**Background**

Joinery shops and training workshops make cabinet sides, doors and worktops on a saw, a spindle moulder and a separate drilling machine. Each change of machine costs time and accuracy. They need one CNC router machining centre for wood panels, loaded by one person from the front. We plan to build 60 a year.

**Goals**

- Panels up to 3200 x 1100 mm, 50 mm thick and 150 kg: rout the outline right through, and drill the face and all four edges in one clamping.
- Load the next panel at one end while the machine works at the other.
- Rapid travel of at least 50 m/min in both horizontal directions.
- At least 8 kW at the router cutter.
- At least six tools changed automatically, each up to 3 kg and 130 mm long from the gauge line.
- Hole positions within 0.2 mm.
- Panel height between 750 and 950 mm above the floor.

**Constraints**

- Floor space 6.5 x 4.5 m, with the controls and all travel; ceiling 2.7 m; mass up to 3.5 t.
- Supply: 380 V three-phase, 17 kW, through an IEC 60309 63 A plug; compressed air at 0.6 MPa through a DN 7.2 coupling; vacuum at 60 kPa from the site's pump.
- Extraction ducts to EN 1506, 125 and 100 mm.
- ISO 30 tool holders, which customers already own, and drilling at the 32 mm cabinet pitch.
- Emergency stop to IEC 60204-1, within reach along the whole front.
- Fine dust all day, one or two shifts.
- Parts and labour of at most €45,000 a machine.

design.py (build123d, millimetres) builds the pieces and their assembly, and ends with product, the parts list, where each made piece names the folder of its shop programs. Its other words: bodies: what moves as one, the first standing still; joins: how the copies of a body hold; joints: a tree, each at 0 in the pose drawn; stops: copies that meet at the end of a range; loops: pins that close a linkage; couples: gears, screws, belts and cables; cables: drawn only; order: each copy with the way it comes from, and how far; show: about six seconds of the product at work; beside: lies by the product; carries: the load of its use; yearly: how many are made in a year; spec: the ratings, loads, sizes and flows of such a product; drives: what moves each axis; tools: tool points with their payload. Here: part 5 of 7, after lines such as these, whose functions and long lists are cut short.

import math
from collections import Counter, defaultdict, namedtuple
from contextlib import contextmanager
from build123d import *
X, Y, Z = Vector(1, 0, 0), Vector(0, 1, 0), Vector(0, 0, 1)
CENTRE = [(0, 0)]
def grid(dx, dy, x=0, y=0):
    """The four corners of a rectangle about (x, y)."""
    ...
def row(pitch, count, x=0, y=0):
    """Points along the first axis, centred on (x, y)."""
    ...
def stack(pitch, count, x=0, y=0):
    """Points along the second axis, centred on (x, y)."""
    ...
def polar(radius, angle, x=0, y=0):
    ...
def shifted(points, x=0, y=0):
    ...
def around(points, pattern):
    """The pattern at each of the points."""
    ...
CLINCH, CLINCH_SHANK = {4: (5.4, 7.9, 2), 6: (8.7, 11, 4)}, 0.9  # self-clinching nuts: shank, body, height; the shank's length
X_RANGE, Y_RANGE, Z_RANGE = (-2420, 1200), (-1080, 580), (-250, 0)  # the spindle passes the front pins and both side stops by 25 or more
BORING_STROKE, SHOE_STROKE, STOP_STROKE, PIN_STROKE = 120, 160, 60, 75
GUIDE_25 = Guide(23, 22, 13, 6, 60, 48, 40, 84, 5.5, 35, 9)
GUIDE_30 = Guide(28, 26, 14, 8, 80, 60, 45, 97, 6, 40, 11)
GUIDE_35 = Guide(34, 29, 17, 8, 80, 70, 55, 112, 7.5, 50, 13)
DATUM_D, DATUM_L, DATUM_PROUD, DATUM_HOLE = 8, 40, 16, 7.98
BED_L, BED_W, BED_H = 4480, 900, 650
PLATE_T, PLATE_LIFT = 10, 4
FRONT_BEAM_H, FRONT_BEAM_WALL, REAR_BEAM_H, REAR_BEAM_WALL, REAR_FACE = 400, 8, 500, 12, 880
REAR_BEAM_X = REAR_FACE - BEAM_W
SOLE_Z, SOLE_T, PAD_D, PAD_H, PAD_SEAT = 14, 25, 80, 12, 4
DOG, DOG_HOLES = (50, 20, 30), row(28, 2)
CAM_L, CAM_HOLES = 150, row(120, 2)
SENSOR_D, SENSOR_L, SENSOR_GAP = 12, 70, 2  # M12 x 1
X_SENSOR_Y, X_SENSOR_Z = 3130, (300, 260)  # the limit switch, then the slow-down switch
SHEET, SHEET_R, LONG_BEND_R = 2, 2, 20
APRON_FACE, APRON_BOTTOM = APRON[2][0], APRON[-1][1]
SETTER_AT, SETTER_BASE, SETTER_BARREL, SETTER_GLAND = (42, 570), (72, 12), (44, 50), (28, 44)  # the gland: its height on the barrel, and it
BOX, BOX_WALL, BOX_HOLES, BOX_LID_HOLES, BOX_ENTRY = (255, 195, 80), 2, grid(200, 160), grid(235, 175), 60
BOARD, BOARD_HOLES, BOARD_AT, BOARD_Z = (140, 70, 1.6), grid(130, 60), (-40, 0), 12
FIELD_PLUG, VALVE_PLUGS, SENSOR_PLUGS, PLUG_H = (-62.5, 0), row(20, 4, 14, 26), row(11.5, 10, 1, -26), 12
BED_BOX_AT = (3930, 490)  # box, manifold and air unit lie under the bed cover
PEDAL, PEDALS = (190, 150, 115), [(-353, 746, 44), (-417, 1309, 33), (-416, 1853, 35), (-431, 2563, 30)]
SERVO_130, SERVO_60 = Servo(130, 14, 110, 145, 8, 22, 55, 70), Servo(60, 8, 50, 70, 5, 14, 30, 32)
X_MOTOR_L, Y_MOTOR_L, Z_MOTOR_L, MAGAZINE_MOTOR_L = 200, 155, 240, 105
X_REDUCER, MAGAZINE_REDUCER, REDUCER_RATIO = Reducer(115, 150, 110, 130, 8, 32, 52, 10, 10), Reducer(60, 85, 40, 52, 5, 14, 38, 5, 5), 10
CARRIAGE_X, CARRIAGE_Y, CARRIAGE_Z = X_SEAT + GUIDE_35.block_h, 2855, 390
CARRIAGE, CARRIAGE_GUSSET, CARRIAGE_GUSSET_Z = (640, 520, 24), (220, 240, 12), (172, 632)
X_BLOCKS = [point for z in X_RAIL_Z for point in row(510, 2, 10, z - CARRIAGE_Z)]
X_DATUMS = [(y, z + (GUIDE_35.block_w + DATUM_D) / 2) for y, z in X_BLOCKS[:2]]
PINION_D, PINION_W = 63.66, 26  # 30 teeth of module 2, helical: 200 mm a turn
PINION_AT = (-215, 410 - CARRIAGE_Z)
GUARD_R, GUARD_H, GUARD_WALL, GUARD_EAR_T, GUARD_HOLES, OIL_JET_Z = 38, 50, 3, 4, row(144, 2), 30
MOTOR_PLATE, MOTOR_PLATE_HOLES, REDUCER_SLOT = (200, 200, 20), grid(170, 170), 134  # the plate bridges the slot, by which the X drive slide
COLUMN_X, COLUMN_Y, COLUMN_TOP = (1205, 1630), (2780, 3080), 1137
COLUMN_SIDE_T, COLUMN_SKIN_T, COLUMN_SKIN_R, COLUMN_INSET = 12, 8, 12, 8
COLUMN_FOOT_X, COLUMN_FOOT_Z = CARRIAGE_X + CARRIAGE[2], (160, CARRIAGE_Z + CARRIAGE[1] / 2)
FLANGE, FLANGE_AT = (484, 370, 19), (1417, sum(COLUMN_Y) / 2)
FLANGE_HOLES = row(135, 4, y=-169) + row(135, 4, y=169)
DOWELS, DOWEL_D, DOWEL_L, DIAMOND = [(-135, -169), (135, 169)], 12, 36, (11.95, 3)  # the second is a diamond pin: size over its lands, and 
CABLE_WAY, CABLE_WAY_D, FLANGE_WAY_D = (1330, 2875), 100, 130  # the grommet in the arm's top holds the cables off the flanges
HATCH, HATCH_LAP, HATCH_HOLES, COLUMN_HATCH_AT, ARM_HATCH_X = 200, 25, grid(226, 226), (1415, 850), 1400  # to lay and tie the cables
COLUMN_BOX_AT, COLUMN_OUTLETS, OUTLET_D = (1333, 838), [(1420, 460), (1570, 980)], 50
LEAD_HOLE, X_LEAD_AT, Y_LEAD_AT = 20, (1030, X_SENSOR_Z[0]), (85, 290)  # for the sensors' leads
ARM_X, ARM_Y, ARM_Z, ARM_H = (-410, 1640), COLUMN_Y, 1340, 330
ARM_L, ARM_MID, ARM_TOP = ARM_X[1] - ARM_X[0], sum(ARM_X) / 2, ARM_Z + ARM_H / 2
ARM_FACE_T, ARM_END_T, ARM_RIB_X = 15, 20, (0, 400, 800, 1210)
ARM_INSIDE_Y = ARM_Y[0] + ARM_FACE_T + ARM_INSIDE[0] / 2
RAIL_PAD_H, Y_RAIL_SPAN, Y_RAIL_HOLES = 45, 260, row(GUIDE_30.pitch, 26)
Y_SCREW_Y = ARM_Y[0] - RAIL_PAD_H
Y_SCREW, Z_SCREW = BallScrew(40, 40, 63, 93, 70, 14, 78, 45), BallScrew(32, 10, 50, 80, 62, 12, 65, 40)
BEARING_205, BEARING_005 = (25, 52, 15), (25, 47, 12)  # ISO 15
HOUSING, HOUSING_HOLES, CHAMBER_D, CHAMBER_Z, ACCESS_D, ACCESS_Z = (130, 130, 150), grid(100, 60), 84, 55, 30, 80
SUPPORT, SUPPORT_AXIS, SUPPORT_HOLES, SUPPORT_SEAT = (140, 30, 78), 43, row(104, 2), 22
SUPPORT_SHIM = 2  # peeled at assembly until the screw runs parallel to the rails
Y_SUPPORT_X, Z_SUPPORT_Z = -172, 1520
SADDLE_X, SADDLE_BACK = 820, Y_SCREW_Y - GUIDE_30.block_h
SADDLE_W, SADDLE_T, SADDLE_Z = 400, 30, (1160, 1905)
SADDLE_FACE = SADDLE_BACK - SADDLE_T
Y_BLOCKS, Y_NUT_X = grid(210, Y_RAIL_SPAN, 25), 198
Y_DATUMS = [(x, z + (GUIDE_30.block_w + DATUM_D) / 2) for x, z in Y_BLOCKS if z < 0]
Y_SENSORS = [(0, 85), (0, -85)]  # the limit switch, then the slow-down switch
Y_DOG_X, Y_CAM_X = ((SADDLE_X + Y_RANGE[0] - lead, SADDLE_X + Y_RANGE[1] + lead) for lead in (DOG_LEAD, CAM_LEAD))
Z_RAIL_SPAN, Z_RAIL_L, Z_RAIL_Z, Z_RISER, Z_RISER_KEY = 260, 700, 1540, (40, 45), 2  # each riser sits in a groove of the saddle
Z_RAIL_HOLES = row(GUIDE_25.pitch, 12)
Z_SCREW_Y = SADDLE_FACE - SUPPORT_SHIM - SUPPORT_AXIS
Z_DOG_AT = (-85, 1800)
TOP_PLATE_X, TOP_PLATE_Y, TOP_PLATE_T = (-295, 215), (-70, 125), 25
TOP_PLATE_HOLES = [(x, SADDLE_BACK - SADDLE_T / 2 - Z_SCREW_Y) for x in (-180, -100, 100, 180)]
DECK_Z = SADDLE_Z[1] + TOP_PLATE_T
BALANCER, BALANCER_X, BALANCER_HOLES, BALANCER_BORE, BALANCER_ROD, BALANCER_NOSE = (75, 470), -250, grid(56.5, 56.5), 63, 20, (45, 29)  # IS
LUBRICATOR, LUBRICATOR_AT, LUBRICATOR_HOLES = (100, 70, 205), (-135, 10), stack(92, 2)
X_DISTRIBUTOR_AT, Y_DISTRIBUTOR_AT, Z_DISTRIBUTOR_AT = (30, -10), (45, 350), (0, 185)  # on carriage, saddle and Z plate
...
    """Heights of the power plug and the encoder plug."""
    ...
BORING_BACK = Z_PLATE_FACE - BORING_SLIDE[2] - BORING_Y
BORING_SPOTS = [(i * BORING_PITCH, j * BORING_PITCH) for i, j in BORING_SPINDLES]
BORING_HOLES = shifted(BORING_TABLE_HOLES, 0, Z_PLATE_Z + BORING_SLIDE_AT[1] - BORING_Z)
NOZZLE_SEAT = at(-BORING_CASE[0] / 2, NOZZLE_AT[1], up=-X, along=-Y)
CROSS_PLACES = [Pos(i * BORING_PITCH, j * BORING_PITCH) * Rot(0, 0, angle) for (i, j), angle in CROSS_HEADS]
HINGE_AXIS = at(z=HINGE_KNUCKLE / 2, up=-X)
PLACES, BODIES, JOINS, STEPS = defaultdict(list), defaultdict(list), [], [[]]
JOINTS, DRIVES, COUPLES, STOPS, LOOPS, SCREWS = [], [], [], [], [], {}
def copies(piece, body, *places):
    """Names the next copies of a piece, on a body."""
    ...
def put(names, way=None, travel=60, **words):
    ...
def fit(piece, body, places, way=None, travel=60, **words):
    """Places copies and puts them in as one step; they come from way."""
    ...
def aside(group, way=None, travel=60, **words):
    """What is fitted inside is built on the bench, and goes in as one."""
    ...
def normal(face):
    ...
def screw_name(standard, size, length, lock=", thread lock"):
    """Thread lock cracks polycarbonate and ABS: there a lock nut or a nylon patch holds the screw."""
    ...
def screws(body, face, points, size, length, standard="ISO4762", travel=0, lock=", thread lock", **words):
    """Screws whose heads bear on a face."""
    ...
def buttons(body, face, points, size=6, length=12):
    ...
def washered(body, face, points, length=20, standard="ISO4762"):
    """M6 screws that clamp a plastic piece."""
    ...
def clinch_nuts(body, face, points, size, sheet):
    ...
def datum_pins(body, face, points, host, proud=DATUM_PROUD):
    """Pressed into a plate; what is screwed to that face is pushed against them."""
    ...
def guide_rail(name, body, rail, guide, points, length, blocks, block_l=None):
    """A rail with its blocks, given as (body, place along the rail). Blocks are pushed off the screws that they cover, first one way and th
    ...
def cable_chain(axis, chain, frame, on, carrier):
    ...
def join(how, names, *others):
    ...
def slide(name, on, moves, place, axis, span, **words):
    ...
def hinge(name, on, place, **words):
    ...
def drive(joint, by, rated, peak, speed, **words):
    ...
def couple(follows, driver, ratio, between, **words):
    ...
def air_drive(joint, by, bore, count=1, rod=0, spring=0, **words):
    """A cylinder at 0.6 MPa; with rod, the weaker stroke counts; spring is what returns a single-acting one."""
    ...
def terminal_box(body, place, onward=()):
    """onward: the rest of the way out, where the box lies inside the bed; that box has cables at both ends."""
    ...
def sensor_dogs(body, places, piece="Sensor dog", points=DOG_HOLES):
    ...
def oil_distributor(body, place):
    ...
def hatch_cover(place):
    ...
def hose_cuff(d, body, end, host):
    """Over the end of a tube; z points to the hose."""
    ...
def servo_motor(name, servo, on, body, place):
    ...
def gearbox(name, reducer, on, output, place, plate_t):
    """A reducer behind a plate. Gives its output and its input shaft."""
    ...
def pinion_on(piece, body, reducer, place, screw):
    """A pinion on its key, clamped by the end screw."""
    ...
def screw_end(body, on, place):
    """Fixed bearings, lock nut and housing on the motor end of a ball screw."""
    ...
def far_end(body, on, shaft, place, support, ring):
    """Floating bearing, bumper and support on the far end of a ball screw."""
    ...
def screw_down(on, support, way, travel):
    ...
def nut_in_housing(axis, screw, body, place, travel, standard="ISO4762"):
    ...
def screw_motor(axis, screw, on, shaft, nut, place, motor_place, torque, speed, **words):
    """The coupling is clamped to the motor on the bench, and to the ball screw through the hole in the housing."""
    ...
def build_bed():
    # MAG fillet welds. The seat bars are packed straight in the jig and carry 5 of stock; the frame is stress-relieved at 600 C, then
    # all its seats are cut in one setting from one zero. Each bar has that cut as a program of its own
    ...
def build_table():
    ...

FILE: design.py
def build_column():
    carriage = at(CARRIAGE_X, CARRIAGE_Y, CARRIAGE_Z, X)
    side = lambda y: at(COLUMN_FOOT_X, y, COLUMN_FOOT_Z[0], -Y)
    with aside("column", X, 200):
        base = fit("Carriage plate", "column", carriage, X)
        near = fit("Near column side", "column", side(COLUMN_Y[0] + COLUMN_SIDE_T), X)
        skins = fit("Column back", "column", side(COLUMN_Y[1] - COLUMN_SIDE_T), Y, 400) + fit("Column front", "column", side(COLUMN_Y[1] - COLUMN_SIDE_T), Y, 400)
        far = fit("Far column side", "column", side(COLUMN_Y[1]), Y)
        flange = fit("Column flange", "column", at(*FLANGE_AT, COLUMN_TOP), Z)
        join("weld", near + far + skins, base, flange)
        join("weld", skins, near, far)
        join("weld", fit("Carriage gusset", "column", [at(COLUMN_FOOT_X, COLUMN_Y[0], z) for z in CARRIAGE_GUSSET_Z], X, 250), base, near)
        (x0, y0), (x1, y1) = shifted(DOWELS, *FLANGE_AT)
        diamond = at(x1, y1, COLUMN_TOP + 1, along=Vector(x1 - x0, y1 - y0))
        join("press", fit("Dowel", "column", at(x0, y0, COLUMN_TOP + 1), Z, 40) + fit("Diamond pin", "column", diamond, Z, 40), flange)
        datum_pins("column", carriage * under(), flipped(X_DATUMS), base)
        oil_distributor("column", X_DISTRIBUTOR)
        fit("Proximity switch", "column", [at(REAR_FACE + DOG[2] + SENSOR_GAP, X_SENSOR_Y, z, X) for z in X_SENSOR_Z], X, 80)
        fit("Sensor nut", "column", [at(CARRIAGE_X, X_SENSOR_Y, z, -X) for z in X_SENSOR_Z], -X)
    screws("column", carriage * top(CARRIAGE[2]), around(X_BLOCKS, grid(GUIDE_35.holes, GUIDE_35.holes)), 8, 35)
    with aside("X gearbox", path=[Y * -220, X * 200]):
        fit("Motor plate", "column", X_DRIVE * under(), X)
        shaft, sun = gearbox("X", X_REDUCER, "column", "X pinion", X_DRIVE, MOTOR_PLATE[2] - 9)
        pinion = pinion_on("X pinion", "X pinion", X_REDUCER, X_DRIVE, (25, "ISO7380"))
        join("press", pinion, [shaft])
        fit("Pinion guard", "column", X_DRIVE * top(-MOTOR_PLATE[2] - GUARD_H), -X)
        screws("column", X_DRIVE * under(-MOTOR_PLATE[2] - GUARD_EAR_T), GUARD_HOLES, 5, 12)
    face = X_DRIVE * top(CARRIAGE[2])
    fit("Washer M10", "column", [face * Pos(*spot) for spot in MOTOR_PLATE_HOLES], X, 10)
    screws("column", face * top(2), MOTOR_PLATE_HOLES, 10, 45)
    motor = servo_motor("X motor", SERVO_130, "column", "X rotor", X_MOTOR)
    join("clamp", [sun], motor[1:])
    slide("X", "bed", "column", carriage, Y, X_RANGE)
    couple("X pinion", "X", 360 / (math.pi * PINION_D), pinion + ["X rack-1"], unit=True)
    thrust = 0.92 * 9.5 * REDUCER_RATIO * 2000 / PINION_D
    drive("X", motor, thrust, 3 * thrust, 1000)
    terminal_box("column", COLUMN_BOX)
    fit("Earth stud", "column", COLUMN_STUD, Y, 20)
    join("snap", fit("Outlet grommet", "column", [at(x, COLUMN_Y[0] + COLUMN_SIDE_T, z, -Y) for x, z in COLUMN_OUTLETS], -Y, 30), near)
    join("snap", fit("Edge guard", "column", at(X_CHAIN_AT[0], COLUMN_Y[1] - COLUMN_SIDE_T, X_BRACKET_Z + MOVING_SEAT, Y), Y, 30), far)
    hatch_cover(at(COLUMN_HATCH_AT[0], COLUMN_Y[1], COLUMN_HATCH_AT[1], Y))

    with aside("X chain tray", X, 700):
        clinch_nuts("bed", under(SOLE_Z), flipped(X_CHAIN_FIXED), 6, fit("X chain tray", "bed", at(X_CHAIN_AT[0], X_TRAY_Y[0], SOLE_Z), Z))
    floor = top(SOLE_Z + TRAY_T)
    buttons("bed", floor, X_TRAY_HOLES, 6, 10)
    fit("X chain bracket", "column", at(X_CHAIN_AT[0], COLUMN_Y[1], X_BRACKET_Z), Y)
    screws("column", at(X_CHAIN_AT[0], COLUMN_Y[1] + X_BRACKET_T, X_BRACKET_Z, Y, -X), X_BRACKET_HOLES, 8, 16)
    cable_chain("X", X_CHAIN, X_CHAIN_FRAME, "bed", "column")
    screws("bed", floor * top(CHAIN_FLOOR), X_CHAIN_FIXED, 6, 16)
    screws("column", top(X_BRACKET_Z + CHAIN_FLOOR), X_CHAIN_MOVING, 6, 12)


def build_arm():
    # The flange is welded before the lower pad overhangs it. The arm is stress-relieved, then pads, flange and bearing seat are cut in one setting
    low = ARM_TOP - ARM_H
    with aside("arm", Z, 100):
        face = fit("Arm face", "column", at(ARM_MID, ARM_Y[0] + ARM_FACE_T, ARM_Z, -Y), Z)
        chords = fit("Arm bottom", "column", at(ARM_MID, ARM_INSIDE_Y, low), Y) + fit("Arm top", "column", at(ARM_MID, ARM_INSIDE_Y, ARM_TOP - PLATE_T), Y)
        ribs = fit("Arm rib", "column", [at(x, ARM_INSIDE_Y, ARM_Z, X) for x in ARM_RIB_X], Y, 350)
        join("weld", ribs, face, chords)
        back = fit("Arm back", "column", at(ARM_MID, ARM_Y[1], ARM_Z, -Y), Y)
        join("weld", chords, face, back)
        join("weld", fit("Arm flange", "column", at(*FLANGE_AT, COLUMN_TOP + FLANGE[2]), -Z), face, chords[:1], back)
        pads = fit("Rail pad", "column", [at(ARM_MID, ARM_Y[0], z, -Y) for _, z in stack(Y_RAIL_SPAN, 2, y=ARM_Z)], -Y)
        join("weld", pads, face)
        ends = fit("Arm nose", "column", at(ARM_X[0] - PLATE_T, Y_SCREW_Y, ARM_Z, X), -X) + fit("Arm end", "column", at(ARM_X[1], Y_SCREW_Y, ARM_Z, X), X)
        join("weld", ends, face, chords, back)
    screws("column", at(*FLANGE_AT, COLUMN_TOP, -Z), FLANGE_HOLES, 12, 35)
    hatch_cover(at(ARM_HATCH_X, ARM_Y[1], ARM_Z, Y))
    sensor_dogs("column", [at(x, ARM_Y[0], ARM_Z + Y_SENSORS[0][1], -Y) for x in Y_DOG_X])
    sensor_dogs("column", [at(x, ARM_Y[0], ARM_Z + Y_SENSORS[1][1], -Y) for x in Y_CAM_X], "Slow-down cam", CAM_HOLES)
    for _, z in stack(Y_RAIL_SPAN, 2):
        blocks = [("saddle", SADDLE_X + x - ARM_MID) for x, height in Y_BLOCKS if height == z]
        guide_rail("Y", "column", at(ARM_MID, Y_SCREW_Y, ARM_Z + z, -Y), GUIDE_30, Y_RAIL_HOLES, 30, blocks)

    nut_place = at(SADDLE_X + Y_NUT_X, Y_SCREW_Y, ARM_Z, X, Z)
    support = at(Y_SUPPORT_X, ARM_Y[0] - SUPPORT_SHIM, ARM_Z, -Y, -Z)
    join("glue", fit("Long ring bumper", "column", at(ARM_X[1], Y_SCREW_Y, ARM_Z, -X), -X), ends[1:])
    with aside("Y screw", path=[X * -130, Y * -200]):
        shaft, nut = put(copies("Y ball screw", "Y screw", Y_DRIVE) + copies("Y ball nut", "saddle", nut_place), Z)
        nut_in_housing("Y", Y_SCREW, "saddle", nut_place, 1300)
        far_end("Y screw", "column", [shaft], Y_DRIVE * top(-Y_SCREW_L), support, "Long ring bumper")
    screw_down("column", support, -X, 300)
    screw_end("Y screw", "column", Y_DRIVE * Rot(0, 0, 180))
    screws("column", Y_DRIVE * under(-ARM_END_T), HOUSING_HOLES, 8, 35)
    slide("Y", "column", "saddle", SADDLE, X, Y_RANGE, after=SHOE_UP)
    screw_motor("Y", Y_SCREW, "column", [shaft], [nut], Y_DRIVE, Y_MOTOR, 11.5, 1000)

    fit("Y chain tray", "column", at(Y_TRAY_X[0], Y_CHAIN_AT[1], ARM_TOP), Z)
    buttons("column", top(ARM_TOP + TRAY_T), Y_TRAY_HOLES)
    join("snap", fit("Arm grommet", "column", at(*CABLE_WAY, ARM_TOP - PLATE_T), Z), chords[1:])

def build_saddle():
    face = SADDLE * top(SADDLE_T)
    with aside("saddle", -Y, 150):
        datum_pins("saddle", SADDLE * under(), flipped(Y_DATUMS), fit("Saddle plate", "saddle", SADDLE, Z))
        oil_distributor("saddle", Y_DISTRIBUTOR)
        fit("Proximity switch", "saddle", [at(SADDLE_X + x, ARM_Y[0] - DOG[2] - SENSOR_GAP, ARM_Z + z, -Y) for x, z in Y_SENSORS], Y, 30)
        fit("Proximity switch", "saddle", [at(SADDLE_X + x, Z_PLATE_BACK + DOG[2] + SENSOR_GAP, ARM_Z + z, Y) for x, z in Z_SENSORS], -Y, 30)
        fit("Sensor nut", "saddle", [at(SADDLE_X + x, SADDLE_BACK, ARM_Z + z, Y) for x, z in Y_SENSORS], Y, 70)
        fit("Sensor nut", "saddle", [at(SADDLE_X + x, SADDLE_FACE, ARM_Z + z, -Y) for x, z in Z_SENSORS], -Y, 70)
    screws("saddle", face * top(-Y_BLOCK_SUNK), around(Y_BLOCKS, grid(GUIDE_30.holes, GUIDE_30.holes)), 8, 30)
    screws("saddle", face * top(-Y_NUT_SUNK), Y_NUT_HOLES, 10, 35)
    for x, _ in row(Z_RAIL_SPAN, 2):
        riser = at(SADDLE_X + x, SADDLE_FACE, Z_RAIL_Z, -Y, Z)
        fit("Z rail riser", "saddle", riser, -Y)
        blocks = [("Z slide", Z_PLATE_Z + z - Z_RAIL_Z) for across, z in Z_BLOCKS if across == x]
        guide_rail("Z", "saddle", riser * top(Z_RISER[1]), GUIDE_25, Z_RAIL_HOLES, 70, blocks)

    deck = at(SADDLE_X, Z_SCREW_Y, DECK_Z)
    nut_place, support = at(SADDLE_X, Z_SCREW_Y, Z_NUT_Z, along=-X), at(SADDLE_X, SADDLE_FACE - SUPPORT_SHIM, Z_SUPPORT_Z, -Y)
    with aside("Z drive", -Y, 300):
        lid = fit("Top plate", "saddle", deck * top(-TOP_PLATE_T), Z)
        join("glue", fit("Ring bumper", "saddle", deck * under(-TOP_PLATE_T), -Z), lid)
        with aside("Z screw", -Z, 150):
            shaft, nut = put(copies("Z ball screw", "Z screw", Z_DRIVE) + copies("Z ball nut", "Z slide", nut_place), Z)
            riders = nut_in_housing("Z", Z_SCREW, "Z slide", nut_place, 400, "ISO7380")  # low heads, so that the flange meets the bumper
            far_end("Z screw", "saddle", [shaft], Z_DRIVE * top(-Z_SCREW_L), support, "Wide ring bumper")
        screw_end("Z screw", "saddle", Z_DRIVE)
        screws("saddle", deck * under(-TOP_PLATE_T), HOUSING_HOLES, 8, 40, aside={name: Z * -200 for name in [nut, *riders]})
        balancer = deck * Pos(BALANCER_X, 0)
        put(copies("Counterbalance cylinder", "saddle", balancer) + copies("Counterbalance rod", "Z slide", balancer), Z, 120)
        screws("saddle", balancer * under(-TOP_PLATE_T), BALANCER_HOLES, 8, 40)
        fit("Rod lug", "Z slide", Z_PLATE * Pos(BALANCER_X, LUG_Z) * at(up=-Z, along=-X), -Z)
    screws("saddle", deck * top(-11), TOP_PLATE_HOLES, 10, 35)
    screw_down("saddle", support, -Z, 400)
    slide("Z", "saddle", "Z slide", Z_PLATE, Z, Z_RANGE, after=SHOE_UP)
    screw_motor("Z", Z_SCREW, "saddle", [shaft], [nut], Z_DRIVE, Z_MOTOR, 4.8, 333, brake=True)
    for piece, spot, pattern in (("Lubricator", LUBRICATOR_AT, LUBRICATOR_HOLES), ("Valve island", VALVES_AT, VALVES_HOLES)):
        fit(piece, "saddle", deck * Pos(*spot), Z, 30)
        screws("saddle", deck * Pos(*spot, 8), pattern, 6, 20, lock=", nylon patch")
    stay = at(SADDLE_X + HOUSING[0] / 2, Z_SCREW_Y + STAY_AT[0], STAY_AT[1])
    arm = fit("Conduit stay", "saddle", stay, -Y, 100)
    join("snap", fit("Conduit grommet", "saddle", stay * Pos(STAY_EYE[0], 0, -STAY_T), Z, 20), arm)
    buttons("saddle", stay * at(STAY_T, up=X), STAY_HOLES, 6, 16)

    fit("Head shelf", "saddle", at(SHELF_X[0], SHELF_Y[0], DECK_Z), Z)
    screws("saddle", top(DECK_Z + SHELF_T), SHELF_HOLES, 8, 25)
    for d, spot in CONDUITS.items():
        fit(f"Conduit gland {d}", "saddle", at(*spot, DECK_Z + SHELF_T), Z, 20)
        fit("Conduit gland nut", "saddle", at(*spot, DECK_Z, -Z), -Z, 20)
    terminal_box("saddle", HEAD_BOX)
    fit("Earth stud", "saddle", HEAD_STUD, Z, 20)
    fit("Spacer", "saddle", [at(*spot, DECK_Z + SHELF_T) for spot in Y_CHAIN_MOVING], Z)
    fit("Y chain bracket", "saddle", at(CHAIN_BRACKET_X[0], Y_CHAIN_AT[1], Y_BRACKET_Z), Z)
    cable_chain("Y", Y_CHAIN, Y_CHAIN_FRAME, "column", "saddle")
    screws("column", top(ARM_TOP + TRAY_T + CHAIN_FLOOR), Y_CHAIN_FIXED, 6, 20)
    screws("saddle", top(Y_BRACKET_Z + TRAY_T + CHAIN_FLOOR), Y_CHAIN_MOVING, 6, 60)


def glaze(piece, body, window, face):
    """A pane behind the sheet whose outer face is given."""
    fit(piece, body, face * top(-SHEET - PANE_T), -normal(face), 20)
    screws(body, face, pane_holes(window), 4, 12, "ISO7380", lock="")
    for fastener, z in (("Washer M4", 0), ("Lock nut M4", 0.8)):
        fit(fastener, body, [face * Pos(*spot) * under(-SHEET - PANE_T - z) for spot in pane_holes(window)], -normal(face), 10)


def build_hood_sides():
    flange = at(SADDLE_X, SADDLE_FACE - SHEET, HOOD_Z[0], -Y)
    for side, piece in ((-1, "Left hood side"), (1, "Right hood side")):
        x = HOOD_X[side > 0] - side * SHEET
        with aside(piece.lower(), -Y, 100):
            sheet = fit(piece, "saddle", at(x, HOOD_Y, HOOD_Z[0]), Z)
            join("weld", fit("Hood bracket", "saddle", [flange * at(side * HOOD_BACK_X, z, along=X * side) for _, z in HOOD_BACK_HOLES], -Y, HOOD_D), sheet)  # TIG stitches
            if side > 0:
                join("weld", fit("Hood gusset", "saddle", [at(x - SHEET, SADDLE_FACE - SHEET, HOOD_Z[0] + z) for z in HOOD_GUSSET_Z], -X, 300), sheet)  # TIG stitches
            clinch_nuts("saddle", at(x - side * SHEET, HOOD_Y, HOOD_Z[0], X * -side, Y * -side), [(-side * y, z) for y, z in ROOF_HOLES], 4, sheet)
            glaze("Side pane", "saddle", SIDE_WINDOW, at(x, HOOD_Y + SIDE_WINDOW_Y, HOOD_Z[0] + WINDOW_Z, X * side, Y * side))
            if side < 0:
                hem = at(x + SHEET, HOOD_Y + SIDE_CURTAIN[0], HOOD_Z[0] + CURTAIN_Z, X)
                fit("Side curtain", "saddle", hem, X, 20)
                buttons("saddle", hem * under(-SHEET), SIDE_CURTAIN_HOLES, 4, 8)
            else:
                fit("Door switch", "saddle", DOOR_LOCK, -X, 60)
                buttons("saddle", DOOR_LOCK * under(-SHEET), flipped(DOOR_SWITCH_HOLES), 4, 10)
        screws("saddle", flange * top(HOOD_BRACKET[2]), [(side * x, z) for x, z in HOOD_BACK_HOLES], 6, 25)


def build_hood_front():
    middle = sum(HOOD_X) / 2
    face, line = at(middle, HOOD_Y, HOOD_Z[0], -Y), at(middle, HOOD_Y + HINGE_Y, HOOD_Z[1])
    with aside("hood roof", Z, DRILL_SOCKET_L + 20):
        roof = fit("Hood roof", "saddle", at(middle, HOOD_Y, HOOD_Z[1]), Z)
        sockets = [fit(piece, "saddle", at(*spot, HOOD_Z[1] - ROOF_T - length), -Z) for piece, spot, length in zip(("Router socket", "Drill socket"), SOCKETS, (SOCKET_L, DRILL_SOCKET_L))]
        join("weld", roof, *sockets)
        clinch_nuts("saddle", line * under(-ROOF_T), flipped(around(HINGE_X, ROOF_HINGE_HOLES)), 6, roof)
        hose_cuff(DUCT_D, "saddle", at(*SOCKETS[0], SOCKET_Z, -Z), sockets[0])
    for side in (-1, 1):
        wall = at(HOOD_X[side > 0] + side * (ROOF_T - SHEET), HOOD_Y, HOOD_Z[0], X * side, Y * side)
        buttons("saddle", wall, [(side * y, z) for y, z in ROOF_HOLES], 4, 10)
    with aside("hood front", -Y, 300):
        flap = fit("Hood front", "flap", at(middle, HOOD_Y, HOOD_Z[0]), Z)
        clinch_nuts("flap", line * under(-SHEET), flipped(around(HINGE_X, FLAP_HINGE_HOLES)), 6, flap)
        glaze("Front pane", "flap", FRONT_WINDOW, face * Pos(0, WINDOW_Z))
        hem, grip, lock = (face * Pos(x, CURTAIN_Z) for x in (FRONT_CURTAIN[0], GRIP_X, DOOR_TARGET_X))
        inside = at(z=-SHEET, up=-Z, along=-X)
        fit("Front curtain", "flap", hem * inside, Y, 20)
        buttons("flap", hem, FRONT_CURTAIN_HOLES, 4, 8)
        fit("Hood grip", "flap", grip, -Y, 20)
        buttons("flap", grip * top(2), GRIP_HOLES, 4, 10)
        target = fit("Door target", "flap", lock * inside, Y, 20)
        buttons("flap", lock, DOOR_TARGET_HOLES, 4, 10)
    for spot in HINGE_X:
        place = line * Pos(*spot)
        leaves = put(copies("Flap leaf", "flap", place) + copies("Hinge leaf", "saddle", place), Z, 20)
        buttons("flap", place * top(HINGE[2]), FLAP_HINGE_HOLES)
        buttons("saddle", place * top(HINGE[2]), ROOF_HINGE_HOLES)
    hinge("flap", "saddle", line * HINGE_AXIS, range=(0, FLAP_SWING), holds_by=leaves)  # the torque hinges hold it at any angle
    STOPS.extend([{"joint": "flap", "at": 0, "between": target + ["Door switch-1"]}, {"joint": "flap", "at": FLAP_SWING, "between": flap + leaves[1:]}])


def build_z_slide():
    face = Z_PLATE * top(Z_PLATE_T)
    with aside("Z plate", -Y, 450):
        base = fit("Z plate", "Z slide", Z_PLATE, Z)
        datum_pins("Z slide", Z_PLATE * under(), flipped(Z_DATUMS), base)
        datum_pins("Z slide", face, shifted(SPINDLE_PLATE_DATUMS, *SPINDLE_PLATE_AT), base)
        oil_distributor("Z slide", Z_DISTRIBUTOR)
        sensor_dogs("Z slide", [at(SADDLE_X + Z_DOG_AT[0], Z_PLATE_BACK, Z_DOG_AT[1], Y, Z)])
    screws("Z slide", face * top(-7), around(Z_BLOCKS, grid(GUIDE_25.holes, GUIDE_25.holes)), 6, 25)
    screws("Z slide", face * top(-11), Z_NUT_HOLES, 10, 30)
    screws("Z slide", face, shifted(LUG_HOLES, BALANCER_X, LUG_Z), 8, 40)

    mount = face * Pos(*SPINDLE_PLATE_AT)
    with aside("spindle", -Y, 400):
        datum_pins("Z slide", mount * top(SPINDLE_PLATE[2]), SPINDLE_DATUMS, fit("Spindle plate", "Z slide", mount, Z), DATUM_L - SPINDLE_PLATE[2])
        spindle = put(copies("Spindle", "Z slide", GAUGE) + copies("Spindle shaft", "spindle", GAUGE), -Y)
        screws("Z slide", mount * under(9), SPINDLE_HOLES, 8, 25)
    screws("Z slide", mount * top(SPINDLE_PLATE[2]), SPINDLE_PLATE_HOLES, 8, 40)
    hinge("spindle", "Z slide", GAUGE)
    drive("spindle", spindle, 7.2, 8.6, 144000)

    lifter, shoe = face * Pos(*LIFTER_AT), at(SADDLE_X + SPINDLE_X, SHOE_Y, SHOE_TOP)
    air_drive("dust shoe", put(copies("Shoe cylinder", "Z slide", lifter) + copies("Shoe cylinder rods", "dust shoe", lifter), -Y, 400), 20, 2, 12)
    screws("Z slide", lifter * top(LIFTER[2]), LIFTER_HOLES, 6, 60)
    with aside("dust shoe", -Z, 160):
        lid = fit("Dust shoe lid", "dust shoe", shoe * top(-SHOE_T), Z)
        ring = fit("Dust shoe ring", "dust shoe", shoe * top(-SHOE_T - SHOE_H), -Z)
        join("weld", ring, lid)
        spigot = fit("Duct spigot", "dust shoe", shoe, Z)
        washered("dust shoe", shoe * top(DUCT_TAB_T), DUCT_TAB_HOLES, 12)
        hose_cuff(DUCT_D, "dust shoe", shoe * Pos(0, DUCT_Y, DUCT_H), spigot)
        fit("Brush ring", "dust shoe", shoe * top(-SHOE_T - SHOE_H), -Z, 30)
        for spot in BRUSH_SCREWS:
            buttons("dust shoe", shoe * top(-SHOE_T - SHOE_H) * spot, CENTRE, 4, 10)
    buttons("dust shoe", shoe * Pos(*SHOE_EAR) * under(-SHOE_T), LIFTER_FOOT_HOLES, 6, 16)
    slide("dust shoe", "Z slide", "dust shoe", lifter * top(LIFTER[2] / 2), Z, (0, SHOE_STROKE))
    holder = fit("Tool holder", "spindle", GAUGE, -Z, 240)
    join("clamp", holder, spindle[1:], fit("Router cutter", "spindle", GAUGE, -Z, 140))  # by the drawbar's gripper and by the collet, neither of them drawn

    way = face * Pos(*BORING_SLIDE_AT)
    air_drive("boring slide", put(copies("Boring slide", "Z slide", way) + copies("Boring slide table", "boring slide", way), -Y, 400), 40, rod=16, brake=True)
    screws("Z slide", way * top(10), BORING_SLIDE_HOLES, 8, 25)
    slide("boring slide", "Z slide", "boring slide", way * top(40), -Z, (0, BORING_STROKE))
    motor = copies("Boring head", "boring slide", BORING) + copies("Boring rotor", "boring motor", BORING)
    hinge("boring motor", "boring slide", BORING)
    drive("boring motor", motor, 4, 8, 24000)
    gears, quills = {(0, 0): ("boring motor", motor[1])}, []
    for k, ((i, j), spot) in enumerate(zip(BORING_SPINDLES, BORING_SPOTS), 1):
        name, place = f"boring spindle {k}", BORING * Pos(*spot)
        driver, gear = next(value for (a, b), value in gears.items() if abs(a - i) + abs(b - j) == 1)
        sleeve, quill = copies("Boring spindle", name, place) + copies("Boring quill", f"quill {k}", place)
        gears[i, j] = name, sleeve
        quills.append(quill)
        hinge(name, "boring slide", place)
        couple(name, driver, -1, [sleeve, gear], unit=True)
        slide(f"quill {k}", name, f"quill {k}", place, -Z, (0, QUILL_STROKE))
        air_drive(f"quill {k}", [sleeve, quill], QUILL_PISTON, spring=40)
    heads = []
    for k, (((i, j), _), spot) in enumerate(zip(CROSS_HEADS, CROSS_PLACES), 1):
        place, (head, upright, across) = BORING * spot, (f"cross {part} {k}" for part in ("head", "shaft", "spindle"))
        if (i, j) not in gears:
            driver, gear = gears[i + 1, j]
            gears[i, j] = "cross sleeve", copies("Cross sleeve", "cross sleeve", place)[0]
            hinge("cross sleeve", "boring slide", place)
            couple("cross sleeve", driver, -1, [gears[i, j][1], gear], unit=True)
        (driver, gear), cross = gears[i, j], place * at(z=BORING_CROSS_Z, up=X)
        case, shaft, bevel = copies("Cross head", head, place) + copies("Cross shaft", upright, place) + copies("Cross spindle", across, cross)
        heads += [case, shaft, bevel]
        slide(head, "boring slide", head, place, -Z, (0, CROSS_STROKE))
        air_drive(head, [motor[0], case], CROSS_PISTON, 2, spring=25)
        hinge(upright, head, place)
        couple(upright, driver, 1, [shaft, gear], unit=True)
        hinge(across, head, cross)
        couple(across, upright, 1, [bevel, shaft], unit=True)
    with aside("boring head", -Y, 400):
        put(motor[:1] + [gear for _, gear in gears.values()] + quills + heads, Z)
        nozzle = fit("Drill nozzle", "boring slide", BORING * Pos(*NOZZLE_AT), -X, 40)
        washered("boring slide", BORING * NOZZLE_SEAT * top(6), NOZZLE_HOLES)
        join("glue", fit("Sliding duct", "boring slide", BORING * Pos(*NOZZLE_AT, NOZZLE_Z[1] - SLIDING_DUCT_SEAT), Z), nozzle)  # epoxy
    screws("boring slide", BORING * at(y=BORING_BACK - 20, up=-Y), BORING_HOLES, 8, 35)


def build_magazine():
    flange = at(BRACKET_X, COLUMN_Y[0], BRACKET_Z, -Y)
    deck = at(MAGAZINE_X, SPINDLE_Y, MAGAZINE_PLATE_Z)
    with aside("magazine bracket", -Y, 100):
        base = fit("Bracket flange", "column", flange, Z)
        pipe = fit("Bracket tube", "column", flange * top(BRACKET_FLANGE[2]), -Y)
        cheek = fit("Bracket cheek", "column", at(BRACKET_X, BRACKET_END_Y, BRACKET_Z, -Y), -Y)
        join("weld", pipe, base, cheek)
        join("weld", fit("Magazine plate", "column", deck, Z), pipe, cheek)
    screws("column", flange * top(BRACKET_FLANGE[2]), BRACKET_HOLES, 10, 25)
    foot = at(MAGAZINE_X, SPINDLE_Y, HUB_BOTTOM)
    fit("Hub housing", "column", foot, -Z, 120)
    screws("column", deck * under(-HUB_FLANGE[1]), HUB_FLANGE_HOLES, 6, 25)
    fit("Proximity switch", "column", at(MAGAZINE_X + INDEX_AT[0], SPINDLE_Y + INDEX_AT[1], GEAR_Z - SENSOR_GAP, -Z), Z, 80)
    fit("Sensor nut", "column", at(MAGAZINE_X + INDEX_AT[0], SPINDLE_Y + INDEX_AT[1], MAGAZINE_PLATE_Z, -Z), -Z)
    shaft, sun = gearbox("Magazine", MAGAZINE_REDUCER, "column", "magazine pinion", MAGAZINE_GEARBOX, MAGAZINE_PLATE_T)
    motor = servo_motor("Magazine motor", SERVO_60, "column", "Magazine rotor", MAGAZINE_MOTOR)
    join("clamp", [sun], motor[1:])
    pinion = pinion_on("Magazine pinion", "magazine pinion", MAGAZINE_REDUCER, MAGAZINE_GEARBOX, (12, "ISO4762"))
    for z, way in ((HUB_HOUSING[1] - BEARING_005[2], Z), (0, -Z)):
        put(copies("Hub bearing inner ring", "magazine", foot * top(z)) + copies("Hub bearing outer ring", "column", foot * top(z)), way, 30)
    gear = at(MAGAZINE_X, SPINDLE_Y, GEAR_Z)
    with aside("magazine hub", Z, 130):
        fit("Magazine hub", "magazine", foot, Z)
        wheel = fit("Magazine wheel", "magazine", gear, -Z, 130)
        screws("magazine", gear * under(), HUB_HOLES, 6, 25)
    fit("Lock nut", "magazine", foot * under(), -Z, 30)
    fit("Gear cover", "column", deck * top(MAGAZINE_PLATE_T), Z, 160)
    washered("column", deck * top(MAGAZINE_PLATE_T + GEAR_COVER_FLANGE[1]), GEAR_COVER_HOLES, 12, "ISO7380")
    disc = at(MAGAZINE_X, SPINDLE_Y, DISC_Z)
    fit("Magazine disc", "magazine", disc, Z, 30)
    buttons("magazine", disc * top(DISC_T), HUB_HOLES, 6, 16)
    for k in range(POCKETS):
        fork = disc * Rot(0, 0, 180 + 360 * k / POCKETS) * Pos(POCKET_R, 0, DISC_T)
        fit("Tool fork", "magazine", fork, Z, 20)
        washered("magazine", fork * top(FORK_T), FORK_HOLES, 12, "ISO7380")
    hinge("magazine", "column", foot)
    couple("magazine pinion", "magazine", WHEEL_TEETH / PINION_TEETH, pinion + wheel)
    torque = 0.9 * 1.27 * REDUCER_RATIO * WHEEL_TEETH / PINION_TEETH
    drive("magazine", motor, torque, 3 * torque, 360)


def behind(face, thickness=SHEET):
    """The inner face of a sheet, for points that are symmetric about x."""
    return face * under(-thickness)


def hang_door(name, side, mullion, wall):
    body, handle = f"{name} cabinet door", f"{name} door latch"
    face, latch = CABINET_DOORS * Pos(side * DOOR_X, 0), CABINET_DOORS * Pos(side * LATCH_AT[0], LATCH_AT[1])
    pivot = CABINET_BASE * Pos(*DOOR_PIVOTS[side < 0], CABINET_BAND)
    fit("Pivot washer", "bed", pivot, Z, 20)
    with aside(body, -X, 150):
        door = fit(f"{name.capitalize()} cabinet door", body, face, -X)
        join("weld", fit("Bonding stud", body, door_stud(side), X, 20), door)
        lock = put(copies("Latch handle", handle, latch) + copies("Door latch", body, latch), -X)
        buttons(body, behind(latch), flipped(LATCH_HOLES), 4, 8)
        if side < 0:
            fit("Main switch", body, behind(MAIN_SWITCH), X, 20)
            fit("Main switch knob", body, MAIN_SWITCH, -X, 30)
            screws(body, MAIN_SWITCH * top(SHEET), ISOLATOR_HOLES, 4, 10, "ISO7380", 30)
    for end in (pivot, pivot * under(CABINET[2] - 2 * CABINET_BAND)):
        fit("Pivot screw", "bed", end * top(CLINCH_SHANK - SHEET), path=[normal(end) * 20, Y * (100 * side), X * CABINET[0]])  # its shoulder is tightened on the nut
    cam = latch * at(z=-DOOR[2] - MULLION[1], up=-Z, along=X * -side)
    fit("Latch cam", handle, cam, X, 20)
    buttons(handle, cam * top(LATCH_CAM[2]), CENTRE)
    hinge(body, "bed", pivot * at(up=Z * side), range=(0, DOOR_SWING), after={handle: LATCH_SWING}, holds_by="hand")
    hinge(handle, body, latch, range=(0, LATCH_SWING), holds_by=lock)
    STOPS.extend({"joint": joint, "at": end, "between": pair} for joint, end, pair in ((body, 0, door + mullion), (body, DOOR_SWING, door + wall), (handle, 0, lock), (handle, LATCH_SWING, lock)))


def from_inside(face):
    """The way out through the door opening, from behind the front or the back."""
    return {"path": [normal(face) * -100, Z * math.copysign(60, CABINET[2] / 2 - face.position.Z), -X * CABINET[0]]}


def screw_from_inside(face, points, length):
    fit(screw_name("ISO7380", 4, length), "bed", [behind(face) * Pos(*point) for point in points], **from_inside(face))


def fit_controls(front):
    display, keys, pendant = (CABINET_FRONT * Pos(*spot) for spot in ((0, DISPLAY_Z), (0, KEY_PANEL_Z), PENDANT_AT))
    case, screen = put(copies("Controller", "bed", display) + copies("Screen", "bed", display * Pos(0, SCREEN_Y, PANEL[2] - 2 * SCREEN[2])), -Y, 80)
    screw_from_inside(display, PANEL_HOLES, 10)
    parts = copies("Key panel", "bed", keys) + [name for piece in ("Key mat", "Key plate") for name in copies(piece, "bed", keys * top(PANEL[2] - KEY_PLATE[2]))]
    JOINS.extend([*pair, "glue"] for pair in ((screen, case), parts[:2], parts[1:]))  # on adhesive film, as they come
    for piece, spots in (("Stop button", [STOP_BUTTON_AT]), ("Panel button", PANEL_BUTTONS), ("Panel switch", PANEL_SWITCHES), ("Panel knob", PANEL_KNOBS)):
        parts += copies(piece, "bed", *[keys * Pos(*spot, PANEL[2]) for spot in spots])
    put(parts, -Y, 80)
    screw_from_inside(keys, PANEL_HOLES, 10)
    with aside("pendant", -Y):
        case, _ = put(copies("Pendant", "bed", pendant) + copies("Pendant wheel", "bed", pendant * Pos(0, PENDANT_WHEEL_Y, PENDANT[2])), -Y)
        magnets = fit("Pendant magnet", "bed", [pendant * Pos(*spot) for spot in PENDANT_MAGNETS], Y, 10)
    join("glue", magnets, [case])
    join("magnet", magnets, front)

def build_cabinet():
    # The carcass is MAG welded, ground flush and powder coated; the side goes on last, over the mounting plate
    width, _, height = CABINET
    with aside("cabinet", Z, 100):
        decks = []
        for piece, face in (("Cabinet floor", CABINET_BASE * under()), ("Cabinet roof", CABINET_BASE * top(height))):
            with aside(piece.lower(), Z):
                decks += fit(piece, "bed", face, Z)
                clinch_nuts("bed", face * top(SHEET - CABINET_BAND), DOOR_PIVOTS, 6, decks[-1:])
            if len(decks) == 1:
                mullion = fit("Mullion", "bed", CABINET_DOORS * top(-DOOR[2] - MULLION[1]), Z)
        side, walls = CABINET_BASE * at(width / 2, 0, height / 2, X), []
        for piece, face, nuts in (("Cabinet front", CABINET_FRONT, CABINET_SIDE_HOLES[:5]), ("Cabinet back", CABINET_BACK, CABINET_SIDE_HOLES[5:])):
            with aside(piece.lower(), normal(face)):
                walls.append(fit(piece, "bed", face, normal(face)))
                clinch_nuts("bed", behind(side), nuts, 4, walls[-1])
                if face is CABINET_BACK:
                    clinch_nuts("bed", behind(face), flipped(around(CABINET_CONNECTORS, CONNECTOR_HOLES)), 6, walls[-1])
                    join("weld", fit("Bonding stud", "bed", BACK_STUD, -Y, 20), walls[-1])
            if face is CABINET_FRONT:
                rails = fit("Mounting rail", "bed", [MOUNTING_PLATE * Pos(*spot) for spot in BACKPLATE_RAILS], path=[Y * 40, X * 100])
        join("weld", decks, mullion)
        join("weld", decks + rails, *walls)
        fit("Cabinet foot", "bed", [CABINET_BASE * at(x, y, -CABINET_FOOT[2], along=X * math.copysign(1, x)) for x, y in CABINET_FEET], -Z, 20)
        fit(screw_name("ISO7380", 6, 12), "bed", [CABINET_BASE * Pos(*spot, SHEET) for spot in FOOT_SCREWS], path=[Z * 100, X * width])
        for piece, face in [("Filter fan", CABINET_FRONT * Pos(*spot)) for spot in FANS] + [("Outlet filter", CABINET_BACK * Pos(*spot)) for spot in OUTLETS]:
            fit(piece, "bed", face, normal(face))
            screw_from_inside(face, VENT_HOLES, 8)
        for gland, nut, face in (("Pendant gland", "Bulkhead nut", PENDANT_GLAND), ("Mains gland", "Mains gland nut", MAINS_INLET)):
            fit(gland, "bed", face, normal(face), 20)
            fit(nut, "bed", behind(face), **from_inside(face))
        fit("Base connector", "bed", [CABINET_BACK * Pos(*spot) for spot in CABINET_CONNECTORS], Y)
        screws("bed", CABINET_BACK * top(6), around(CABINET_CONNECTORS, CONNECTOR_HOLES), 6, 16)
        fit_controls(walls[0])
        for name, way, wall in zip(("near", "far"), (1, -1), walls):
            hang_door(name, way, mullion, wall)
        with aside("mounting plate", X, 300):
            fit("Mounting plate", "bed", MOUNTING_PLATE * top(-BACKPLATE[2]), -X)
            for piece, (size, spots) in DEVICES.items():
                fit(piece, "bed", [MOUNTING_PLATE * Pos(*spot) for spot in spots], -X, 20)
                screws("bed", MOUNTING_PLATE * top(DEVICE_EAR[1]), around(spots, device_holes(size)), 4, 8, "ISO7380", lock=", nylon patch")
        buttons("bed", behind(MOUNTING_PLATE, BACKPLATE[2]), around(BACKPLATE_RAILS, BACKPLATE_RAIL_HOLES))
        fit("Cabinet side", "bed", side, X)
        buttons("bed", side * top(SHEET), CABINET_SIDE_HOLES, 4, 10)


def door_stud(side):
    return behind(CABINET_DOORS * Pos(side * (DOOR_X + DOOR_STUD_AT[0]), DOOR_STUD_AT[1]))


def set_out_pedals():
    for place in PEDAL_PLACES:
        put(copies("Pedal guard", "bed", place) + copies("Pedal treadle", "bed", place), Z)


SHOE_UP = {"dust shoe": SHOE_STROKE}  # lifted for the deepest cuts and for a tool change, when the bristles pass 25 over the forks
BED_STUD, COLUMN_STUD, HEAD_STUD = at(REAR_BEAM_X, *BED_EARTH, -X), at(COLUMN_EARTH[0], COLUMN_Y[1], COLUMN_EARTH[1], Y), at(*HEAD_EARTH, DECK_Z + SHELF_T)
SETTER, AIR_INLET = at(APRON_FACE, *SETTER_AT, -X, -Y), at(AIR_INLET_AT[0], BED_L, AIR_INLET_AT[1], Y)
BED_BOX = at(REAR_BEAM_X, *BED_BOX_AT, -X, -Y)
COLUMN_BOX = at(COLUMN_BOX_AT[0], COLUMN_Y[0], COLUMN_BOX_AT[1], -Y)
HEAD_BOX = at(HEAD_BOX_AT[0], SHELF_Y[1], HEAD_BOX_AT[1], Y)
X_DRIVE = at(CARRIAGE_X, CARRIAGE_Y + PINION_AT[0], CARRIAGE_Z + PINION_AT[1], X)
X_MOTOR = X_DRIVE * top(X_REDUCER.length) * Rot(0, 0, 180)
Y_DRIVE, Y_SCREW_L = at(ARM_X[1] + ARM_END_T, Y_SCREW_Y, ARM_Z, X, Z), ARM_X[1] + ARM_END_T - Y_SUPPORT_X - SUPPORT[1] / 2
Z_DRIVE, Z_SCREW_L = at(SADDLE_X, Z_SCREW_Y, DECK_Z, along=-X), DECK_Z - Z_SUPPORT_Z - SUPPORT[1] / 2
Y_MOTOR, Z_MOTOR = Y_DRIVE * top(HOUSING[2]) * Rot(0, 0, -90), Z_DRIVE * top(HOUSING[2])
SADDLE, Z_PLATE = at(SADDLE_X, SADDLE_BACK, ARM_Z, -Y), at(SADDLE_X, Z_PLATE_BACK, Z_PLATE_Z, -Y)
GAUGE, BORING = at(SADDLE_X + SPINDLE_X, SPINDLE_Y, GAUGE_Z), at(SADDLE_X + BORING_SLIDE_AT[0], BORING_Y, BORING_Z)
X_DISTRIBUTOR = at(CARRIAGE_X, CARRIAGE_Y + X_DISTRIBUTOR_AT[0], CARRIAGE_Z + X_DISTRIBUTOR_AT[1], -X, -Y)
Y_DISTRIBUTOR, Z_DISTRIBUTOR = SADDLE * Pos(*Y_DISTRIBUTOR_AT) * at(up=-Z, along=-X), Z_PLATE * Pos(*Z_DISTRIBUTOR_AT, Z_PLATE_T)
DOOR_LOCK = at(HOOD_X[1] - 2 * SHEET + DOOR_SWITCH_AT[0], SADDLE_FACE - SHEET + DOOR_SWITCH_AT[1], HOOD_Z[0] + HOOD_GUSSET_Z[0] + SHEET)
SOCKET_Z = HOOD_Z[1] - ROOF_T - SOCKET_L
MAGAZINE_GEARBOX = at(MAGAZINE_X + MAGAZINE_DRIVE[0], SPINDLE_Y + MAGAZINE_DRIVE[1], MAGAZINE_PLATE_Z, -Z)
MAGAZINE_MOTOR = MAGAZINE_GEARBOX * top(MAGAZINE_REDUCER.length)
X_CHAIN_FRAME = at(*X_CHAIN_AT, SOLE_Z + TRAY_T + FIXED_SEAT, -X, -Y)
Y_CHAIN_FRAME = at(*Y_CHAIN_AT, ARM_TOP + TRAY_T + FIXED_SEAT, -Y)
PEDAL_PLACES = [Pos(x, y) * Rot(0, 0, angle) for x, y, angle in PEDALS]
CABINET_BASE = at(*CABINET_AT, CABINET_FOOT[2])
CABINET_FRONT, CABINET_BACK = (CABINET_BASE * at(y=side * CABINET[1] / 2, up=Y * side, along=X * -side) for side in (-1, 1))
CABINET_DOORS, MOUNTING_PLATE = CABINET_BASE * at(-CABINET[0] / 2, 0, CABINET[2] / 2, -X, -Y), CABINET_BASE * at(BACKPLATE_X, 0, BACKPLATE_Z, -X, -Y)
MAIN_SWITCH, BACK_STUD = CABINET_DOORS * Pos(ISOLATOR_X, 0), behind(CABINET_BACK * Pos(*BACK_STUD_AT))
PENDANT_GLAND, MAINS_INLET = CABINET_FRONT * Pos(*PENDANT_GLAND_AT), CABINET_BACK * Pos(*MAINS_GLAND_AT)
MAINS_PLUG_AT = at(MAINS_INLET.position.X, MAINS_PLUG_Y, MAINS_PLUG[0] / 2, Y)

build_bed()
build_table()
build_column()
build_arm()
build_saddle()
build_hood_sides()
build_z_slide()
build_hood_front()
build_magazine()
build_cabinet()
fit("Mains plug", "bed", MAINS_PLUG_AT, Z)
set_out_pedals()


# ================================================================ Cables and hoses

CABLES, FREE_CONTACTS = [], {connector: shifted(spots, *CONNECTORS[connector]) for connector, spots in CONTACTS.items()}
BLACK, ORANGE, EARTH, GREY = "black rubber", "#e07018 plastic", "green-yellow plastic", "grey plastic"
AIR_RED, AIR_BLUE, OIL = "#e0142c plastic", "#2a62c8 plastic", "#d8c890 plastic"


def cable(d, finish, *lengths):
    CABLES.append({"d": d, "finish": finish, "through": [station for length in lengths for station in length]})


def run(body, radius, *corners):
    """Straight lengths with rounded corners."""
    corners = [Vector(corner) for corner in corners]
    ways = [(b - a).normalized() for a, b in zip(corners, corners[1:])]
    stations = [(body, corners[0], ways[0])]
    for corner, before, after in zip(corners[1:], ways, ways[1:]):
        reach = radius * math.tan(math.radians(before.get_angle(after)) / 2)
        stations += [(body, corner - before * reach, before), (body, corner + after * reach, after)][:1 + (reach > 0.5)]
    return stations + [(body, corners[-1], ways[-1])]


def hang(body, *points, start=None, end=None):
    """A free curve through points."""
    points = [Vector(point) for point in points]
    ways = [(b - a).normalized() for a, b in zip(points, points[1:])]
    tangents = [start or ways[0], *[(a + b).normalized() for a, b in zip(ways, ways[1:])], end or ways[-1]]
    return [(body, point, tangent) for point, tangent in zip(points, tangents)]


def coiled(body, radius, pitch, *points):
    """A coiled cord whose axis hangs through points."""
    axis, stations = Edge.make_spline([Vector(point) for point in points]), []
    count, side = 4 * round(axis.length / pitch), X
    for k in range(count + 1):
        way = axis % (k / count)
        side = way.cross(side).normalized()
        stations.append((body, axis @ (k / count) + side * radius, (way.cross(side) + way * (pitch / (2 * math.pi * radius))).normalized()))
    return stations


def down_to_slide(x, y, user, way=-Z, body="Z slide"):
    """From the saddle's deck down into the hood, with one long turn of slack for the travel of Z and the boring slide."""
    turn = [("Z slide", Vector(x - 2 * k, *polar(40, -90 * k, y - 40, z)), Vector(0, *polar(1, -90 * k - 90))) for z, half in ((1730, (0, 1, 2)), (1790, (2, 3, 4))) for k in half]
    return turn + [(body, user, way)]


def offset_by(stations, shift):
    return [(body, point + shift, way) for body, point, way in stations]


def on(place, x=0, y=0, z=0):
    return (place * Pos(x, y, z)).position


def through_chain(axis, chain, frame, carrier, lane):
    """From the first link to the mouth of the moving end; lane is (toward the middle of the bend, across)."""
    links = [(f"{axis} chain {k}", frame * Pos(*pin) * Rot(0, 0, heading)) for k, (pin, heading) in enumerate(chain_links(chain), 1)]
    stations = [(body, on(link, LINK / 2, -lane[0], lane[1]), Plane(link).x_dir) for body, link in links]
    return stations + [(carrier, on(frame, chain.reach + CHAIN_END / 2, chain.rise - lane[0], lane[1]), Plane(frame).x_dir)]


def plug(box, spot, entry, level=0):
    """Corners from outside an entry of a terminal box down to a plug of its board; entry is -1 or 1, or 0 for the back."""
    x, y, z = BOARD_AT[0] + spot[0], BOARD_AT[1] + spot[1], 56 - 6 * level
    way_in = [on(box, entry * (BOX[0] / 2 + 50), y, z)] if entry else [on(box, BOX_ENTRY, y / 2, -40), on(box, BOX_ENTRY, y / 2, z)]
    return [*way_in, on(box, x, y, z), on(box, x, y, BOARD_Z + PLUG_H)]


def motor_plugs(place, servo, length):
    return [on(place, 0, -0.7 * servo.side, z) for z in servo_plugs(servo, length)]


def contact(connector):
    """Corners from the next free place of a base connector into the bed."""
    x, z = FREE_CONTACTS[connector].pop()
    return [(x, BED_L, z), (x, BED_L - 60, z)]


def to_column(lane, feed):
    """From the corners of feed along the inside of the bed and through the X chain. Gives the stations, and the corners of the way on up the column."""
    up, across = lane
    x, y, z = BUNDLE_AT[0] + up, BUNDLE_Y + across, BUNDLE_AT[1] - across
    mouth = on(X_CHAIN_FRAME, CHAIN_END / 2, *lane)
    stations = run("bed", 42, *feed, (x, BED_L - 280, z), (x, y, z), (x, y, mouth.Z), (mouth.X, y, mouth.Z), mouth) + through_chain("X", X_CHAIN, X_CHAIN_FRAME, "column", lane)
    x, y, z = stations[-1][1]
    return stations, [Vector(x, COLUMN_Y[1], z), Vector(x, CABLE_WAY[1] - across, z), Vector(CABLE_WAY[0] + up, CABLE_WAY[1] - across, z)]


def through_arm(lane, corners):
    """Up the column, through the arm and the Y chain. Gives the stations and the point at the chain's mouth."""
    x, y, _ = corners[-1]
    mouth = on(Y_CHAIN_FRAME, CHAIN_END / 2, *lane)
    stations = run("column", 42, *corners, (x, y, mouth.Z), mouth) + through_chain("Y", Y_CHAIN, Y_CHAIN_FRAME, "saddle", lane)
    return stations, stations[-1][1] + X * (CHAIN_END / 2 + 20)


def to_head(lane, feed):
    stations, corners = to_column(lane, feed)
    onward, mouth = through_arm(lane, corners)
    return stations + onward, mouth


def wire_column():
    (low_x, low_z), (high_x, high_z) = COLUMN_OUTLETS
    outside, motor_connectors = COLUMN_Y[0] - 80, (POWER, SIGNALS)
    for k, (d, finish, end) in enumerate(zip((12, 8), (ORANGE, BLACK), motor_plugs(X_MOTOR, SERVO_130, X_MOTOR_L))):
        stations, (start, *_) = to_column((21 - 14 * k, -29), contact(motor_connectors[k]))
        x = low_x - 10 + 20 * k
        cable(d, finish, stations, run("column", 36, start, (start.X, 2960, start.Z), (x, 2960, low_z), (x, outside, low_z), (x, end.Y, 580), (end.X, end.Y, 580), end))

    def to_outlet(lane, connector, dx, dz):
        stations, corners = to_column(lane, contact(connector))
        _, y, _ = corners[-1]
        return stations + run("column", 36, *corners, (corners[-1].X, y, high_z + dz), (high_x + dx, y, high_z + dz), (high_x + dx, COLUMN_Y[0], high_z + dz))

    # The Y motor's leads rise behind the magazine's sweep, and the magazine motor's drop below its tools before they enter it
    for k, (d, end) in enumerate(zip((12, 10), motor_plugs(Y_MOTOR, SERVO_130, Y_MOTOR_L))):
        loop = [(1610 + 4 * k, outside + 30 + 14 * k, high_z + 10), (1720 + 34 * k, outside + 75, high_z + 10), (1790 + 32 * k, outside + 150, 1165), (1845 + 12 * k, outside + 155, 1215 - 14 * k),
                (end.X + 5, end.Y + 30, 1200 - 8 * k), end]
        cable(d, BLACK, to_outlet((-7 - 14 * k, -29), motor_connectors[k], 16 * k - 8, 9), hang("column", *loop, start=X, end=Z))
    for k, (d, end) in enumerate(zip((8, 6), motor_plugs(MAGAZINE_MOTOR, SERVO_60, MAGAZINE_MOTOR_L))):
        drop = [(high_x + 14 * k - 7, outside + 50, high_z - 9), (high_x + 14 * k - 7, outside + 14 * k, high_z - 9), (1680 + 12 * k, outside + 14 * k, 870), (end.X, end.Y + 90, end.Z), end]
        cable(d, BLACK, to_outlet((-7 - 14 * k, 29), motor_connectors[k], 14 * k - 7, -9), run("column", 30, *drop))
    stations, (mouth, *_) = to_column((7, 29), contact(BED_AND_EARTH))
    stud = on(COLUMN_STUD, z=STUD_H - 4)
    cable(6, EARTH, stations, run("column", 15, (mouth.X, stud.Y + 20, mouth.Z), (mouth.X, stud.Y, mouth.Z), stud - X * 3))
    stations, corners = to_column((21, 29), contact(SIGNALS))
    entry = plug(COLUMN_BOX, FIELD_PLUG, 0)
    cable(10, GREY, stations, run("column", 30, *corners, (corners[-1].X, corners[-1].Y, 700), (entry[0].X, corners[-1].Y + 30, entry[0].Z), *entry[1:]))
    for k, z in enumerate(X_SENSOR_Z):
        entry, x = plug(COLUMN_BOX, SENSOR_PLUGS[-1 - k], 0, k), X_LEAD_AT[0] + 6 * k - 3
        cable(4, BLACK, run("column", 15, (REAR_FACE + DOG[2] + SENSOR_GAP + SENSOR_L, X_SENSOR_Y, z), (x, X_SENSOR_Y, z), (x, 3100, X_LEAD_AT[1] + k), (x, 3000, X_LEAD_AT[1]), (1260, 3000, 420), (entry[0].X, 2900, entry[0].Z), *entry[1:]))
    index, entry = Vector(MAGAZINE_X + INDEX_AT[0], SPINDLE_Y + INDEX_AT[1], GEAR_Z - SENSOR_GAP - SENSOR_L), plug(COLUMN_BOX, SENSOR_PLUGS[0], 1)
    cable(4, BLACK, run("column", 15, index, (index.X, index.Y, 780), (1620, outside, 780), (1485, entry[0].Y, 780), (1485, *tuple(entry[0])[1:]), *entry[1:]))
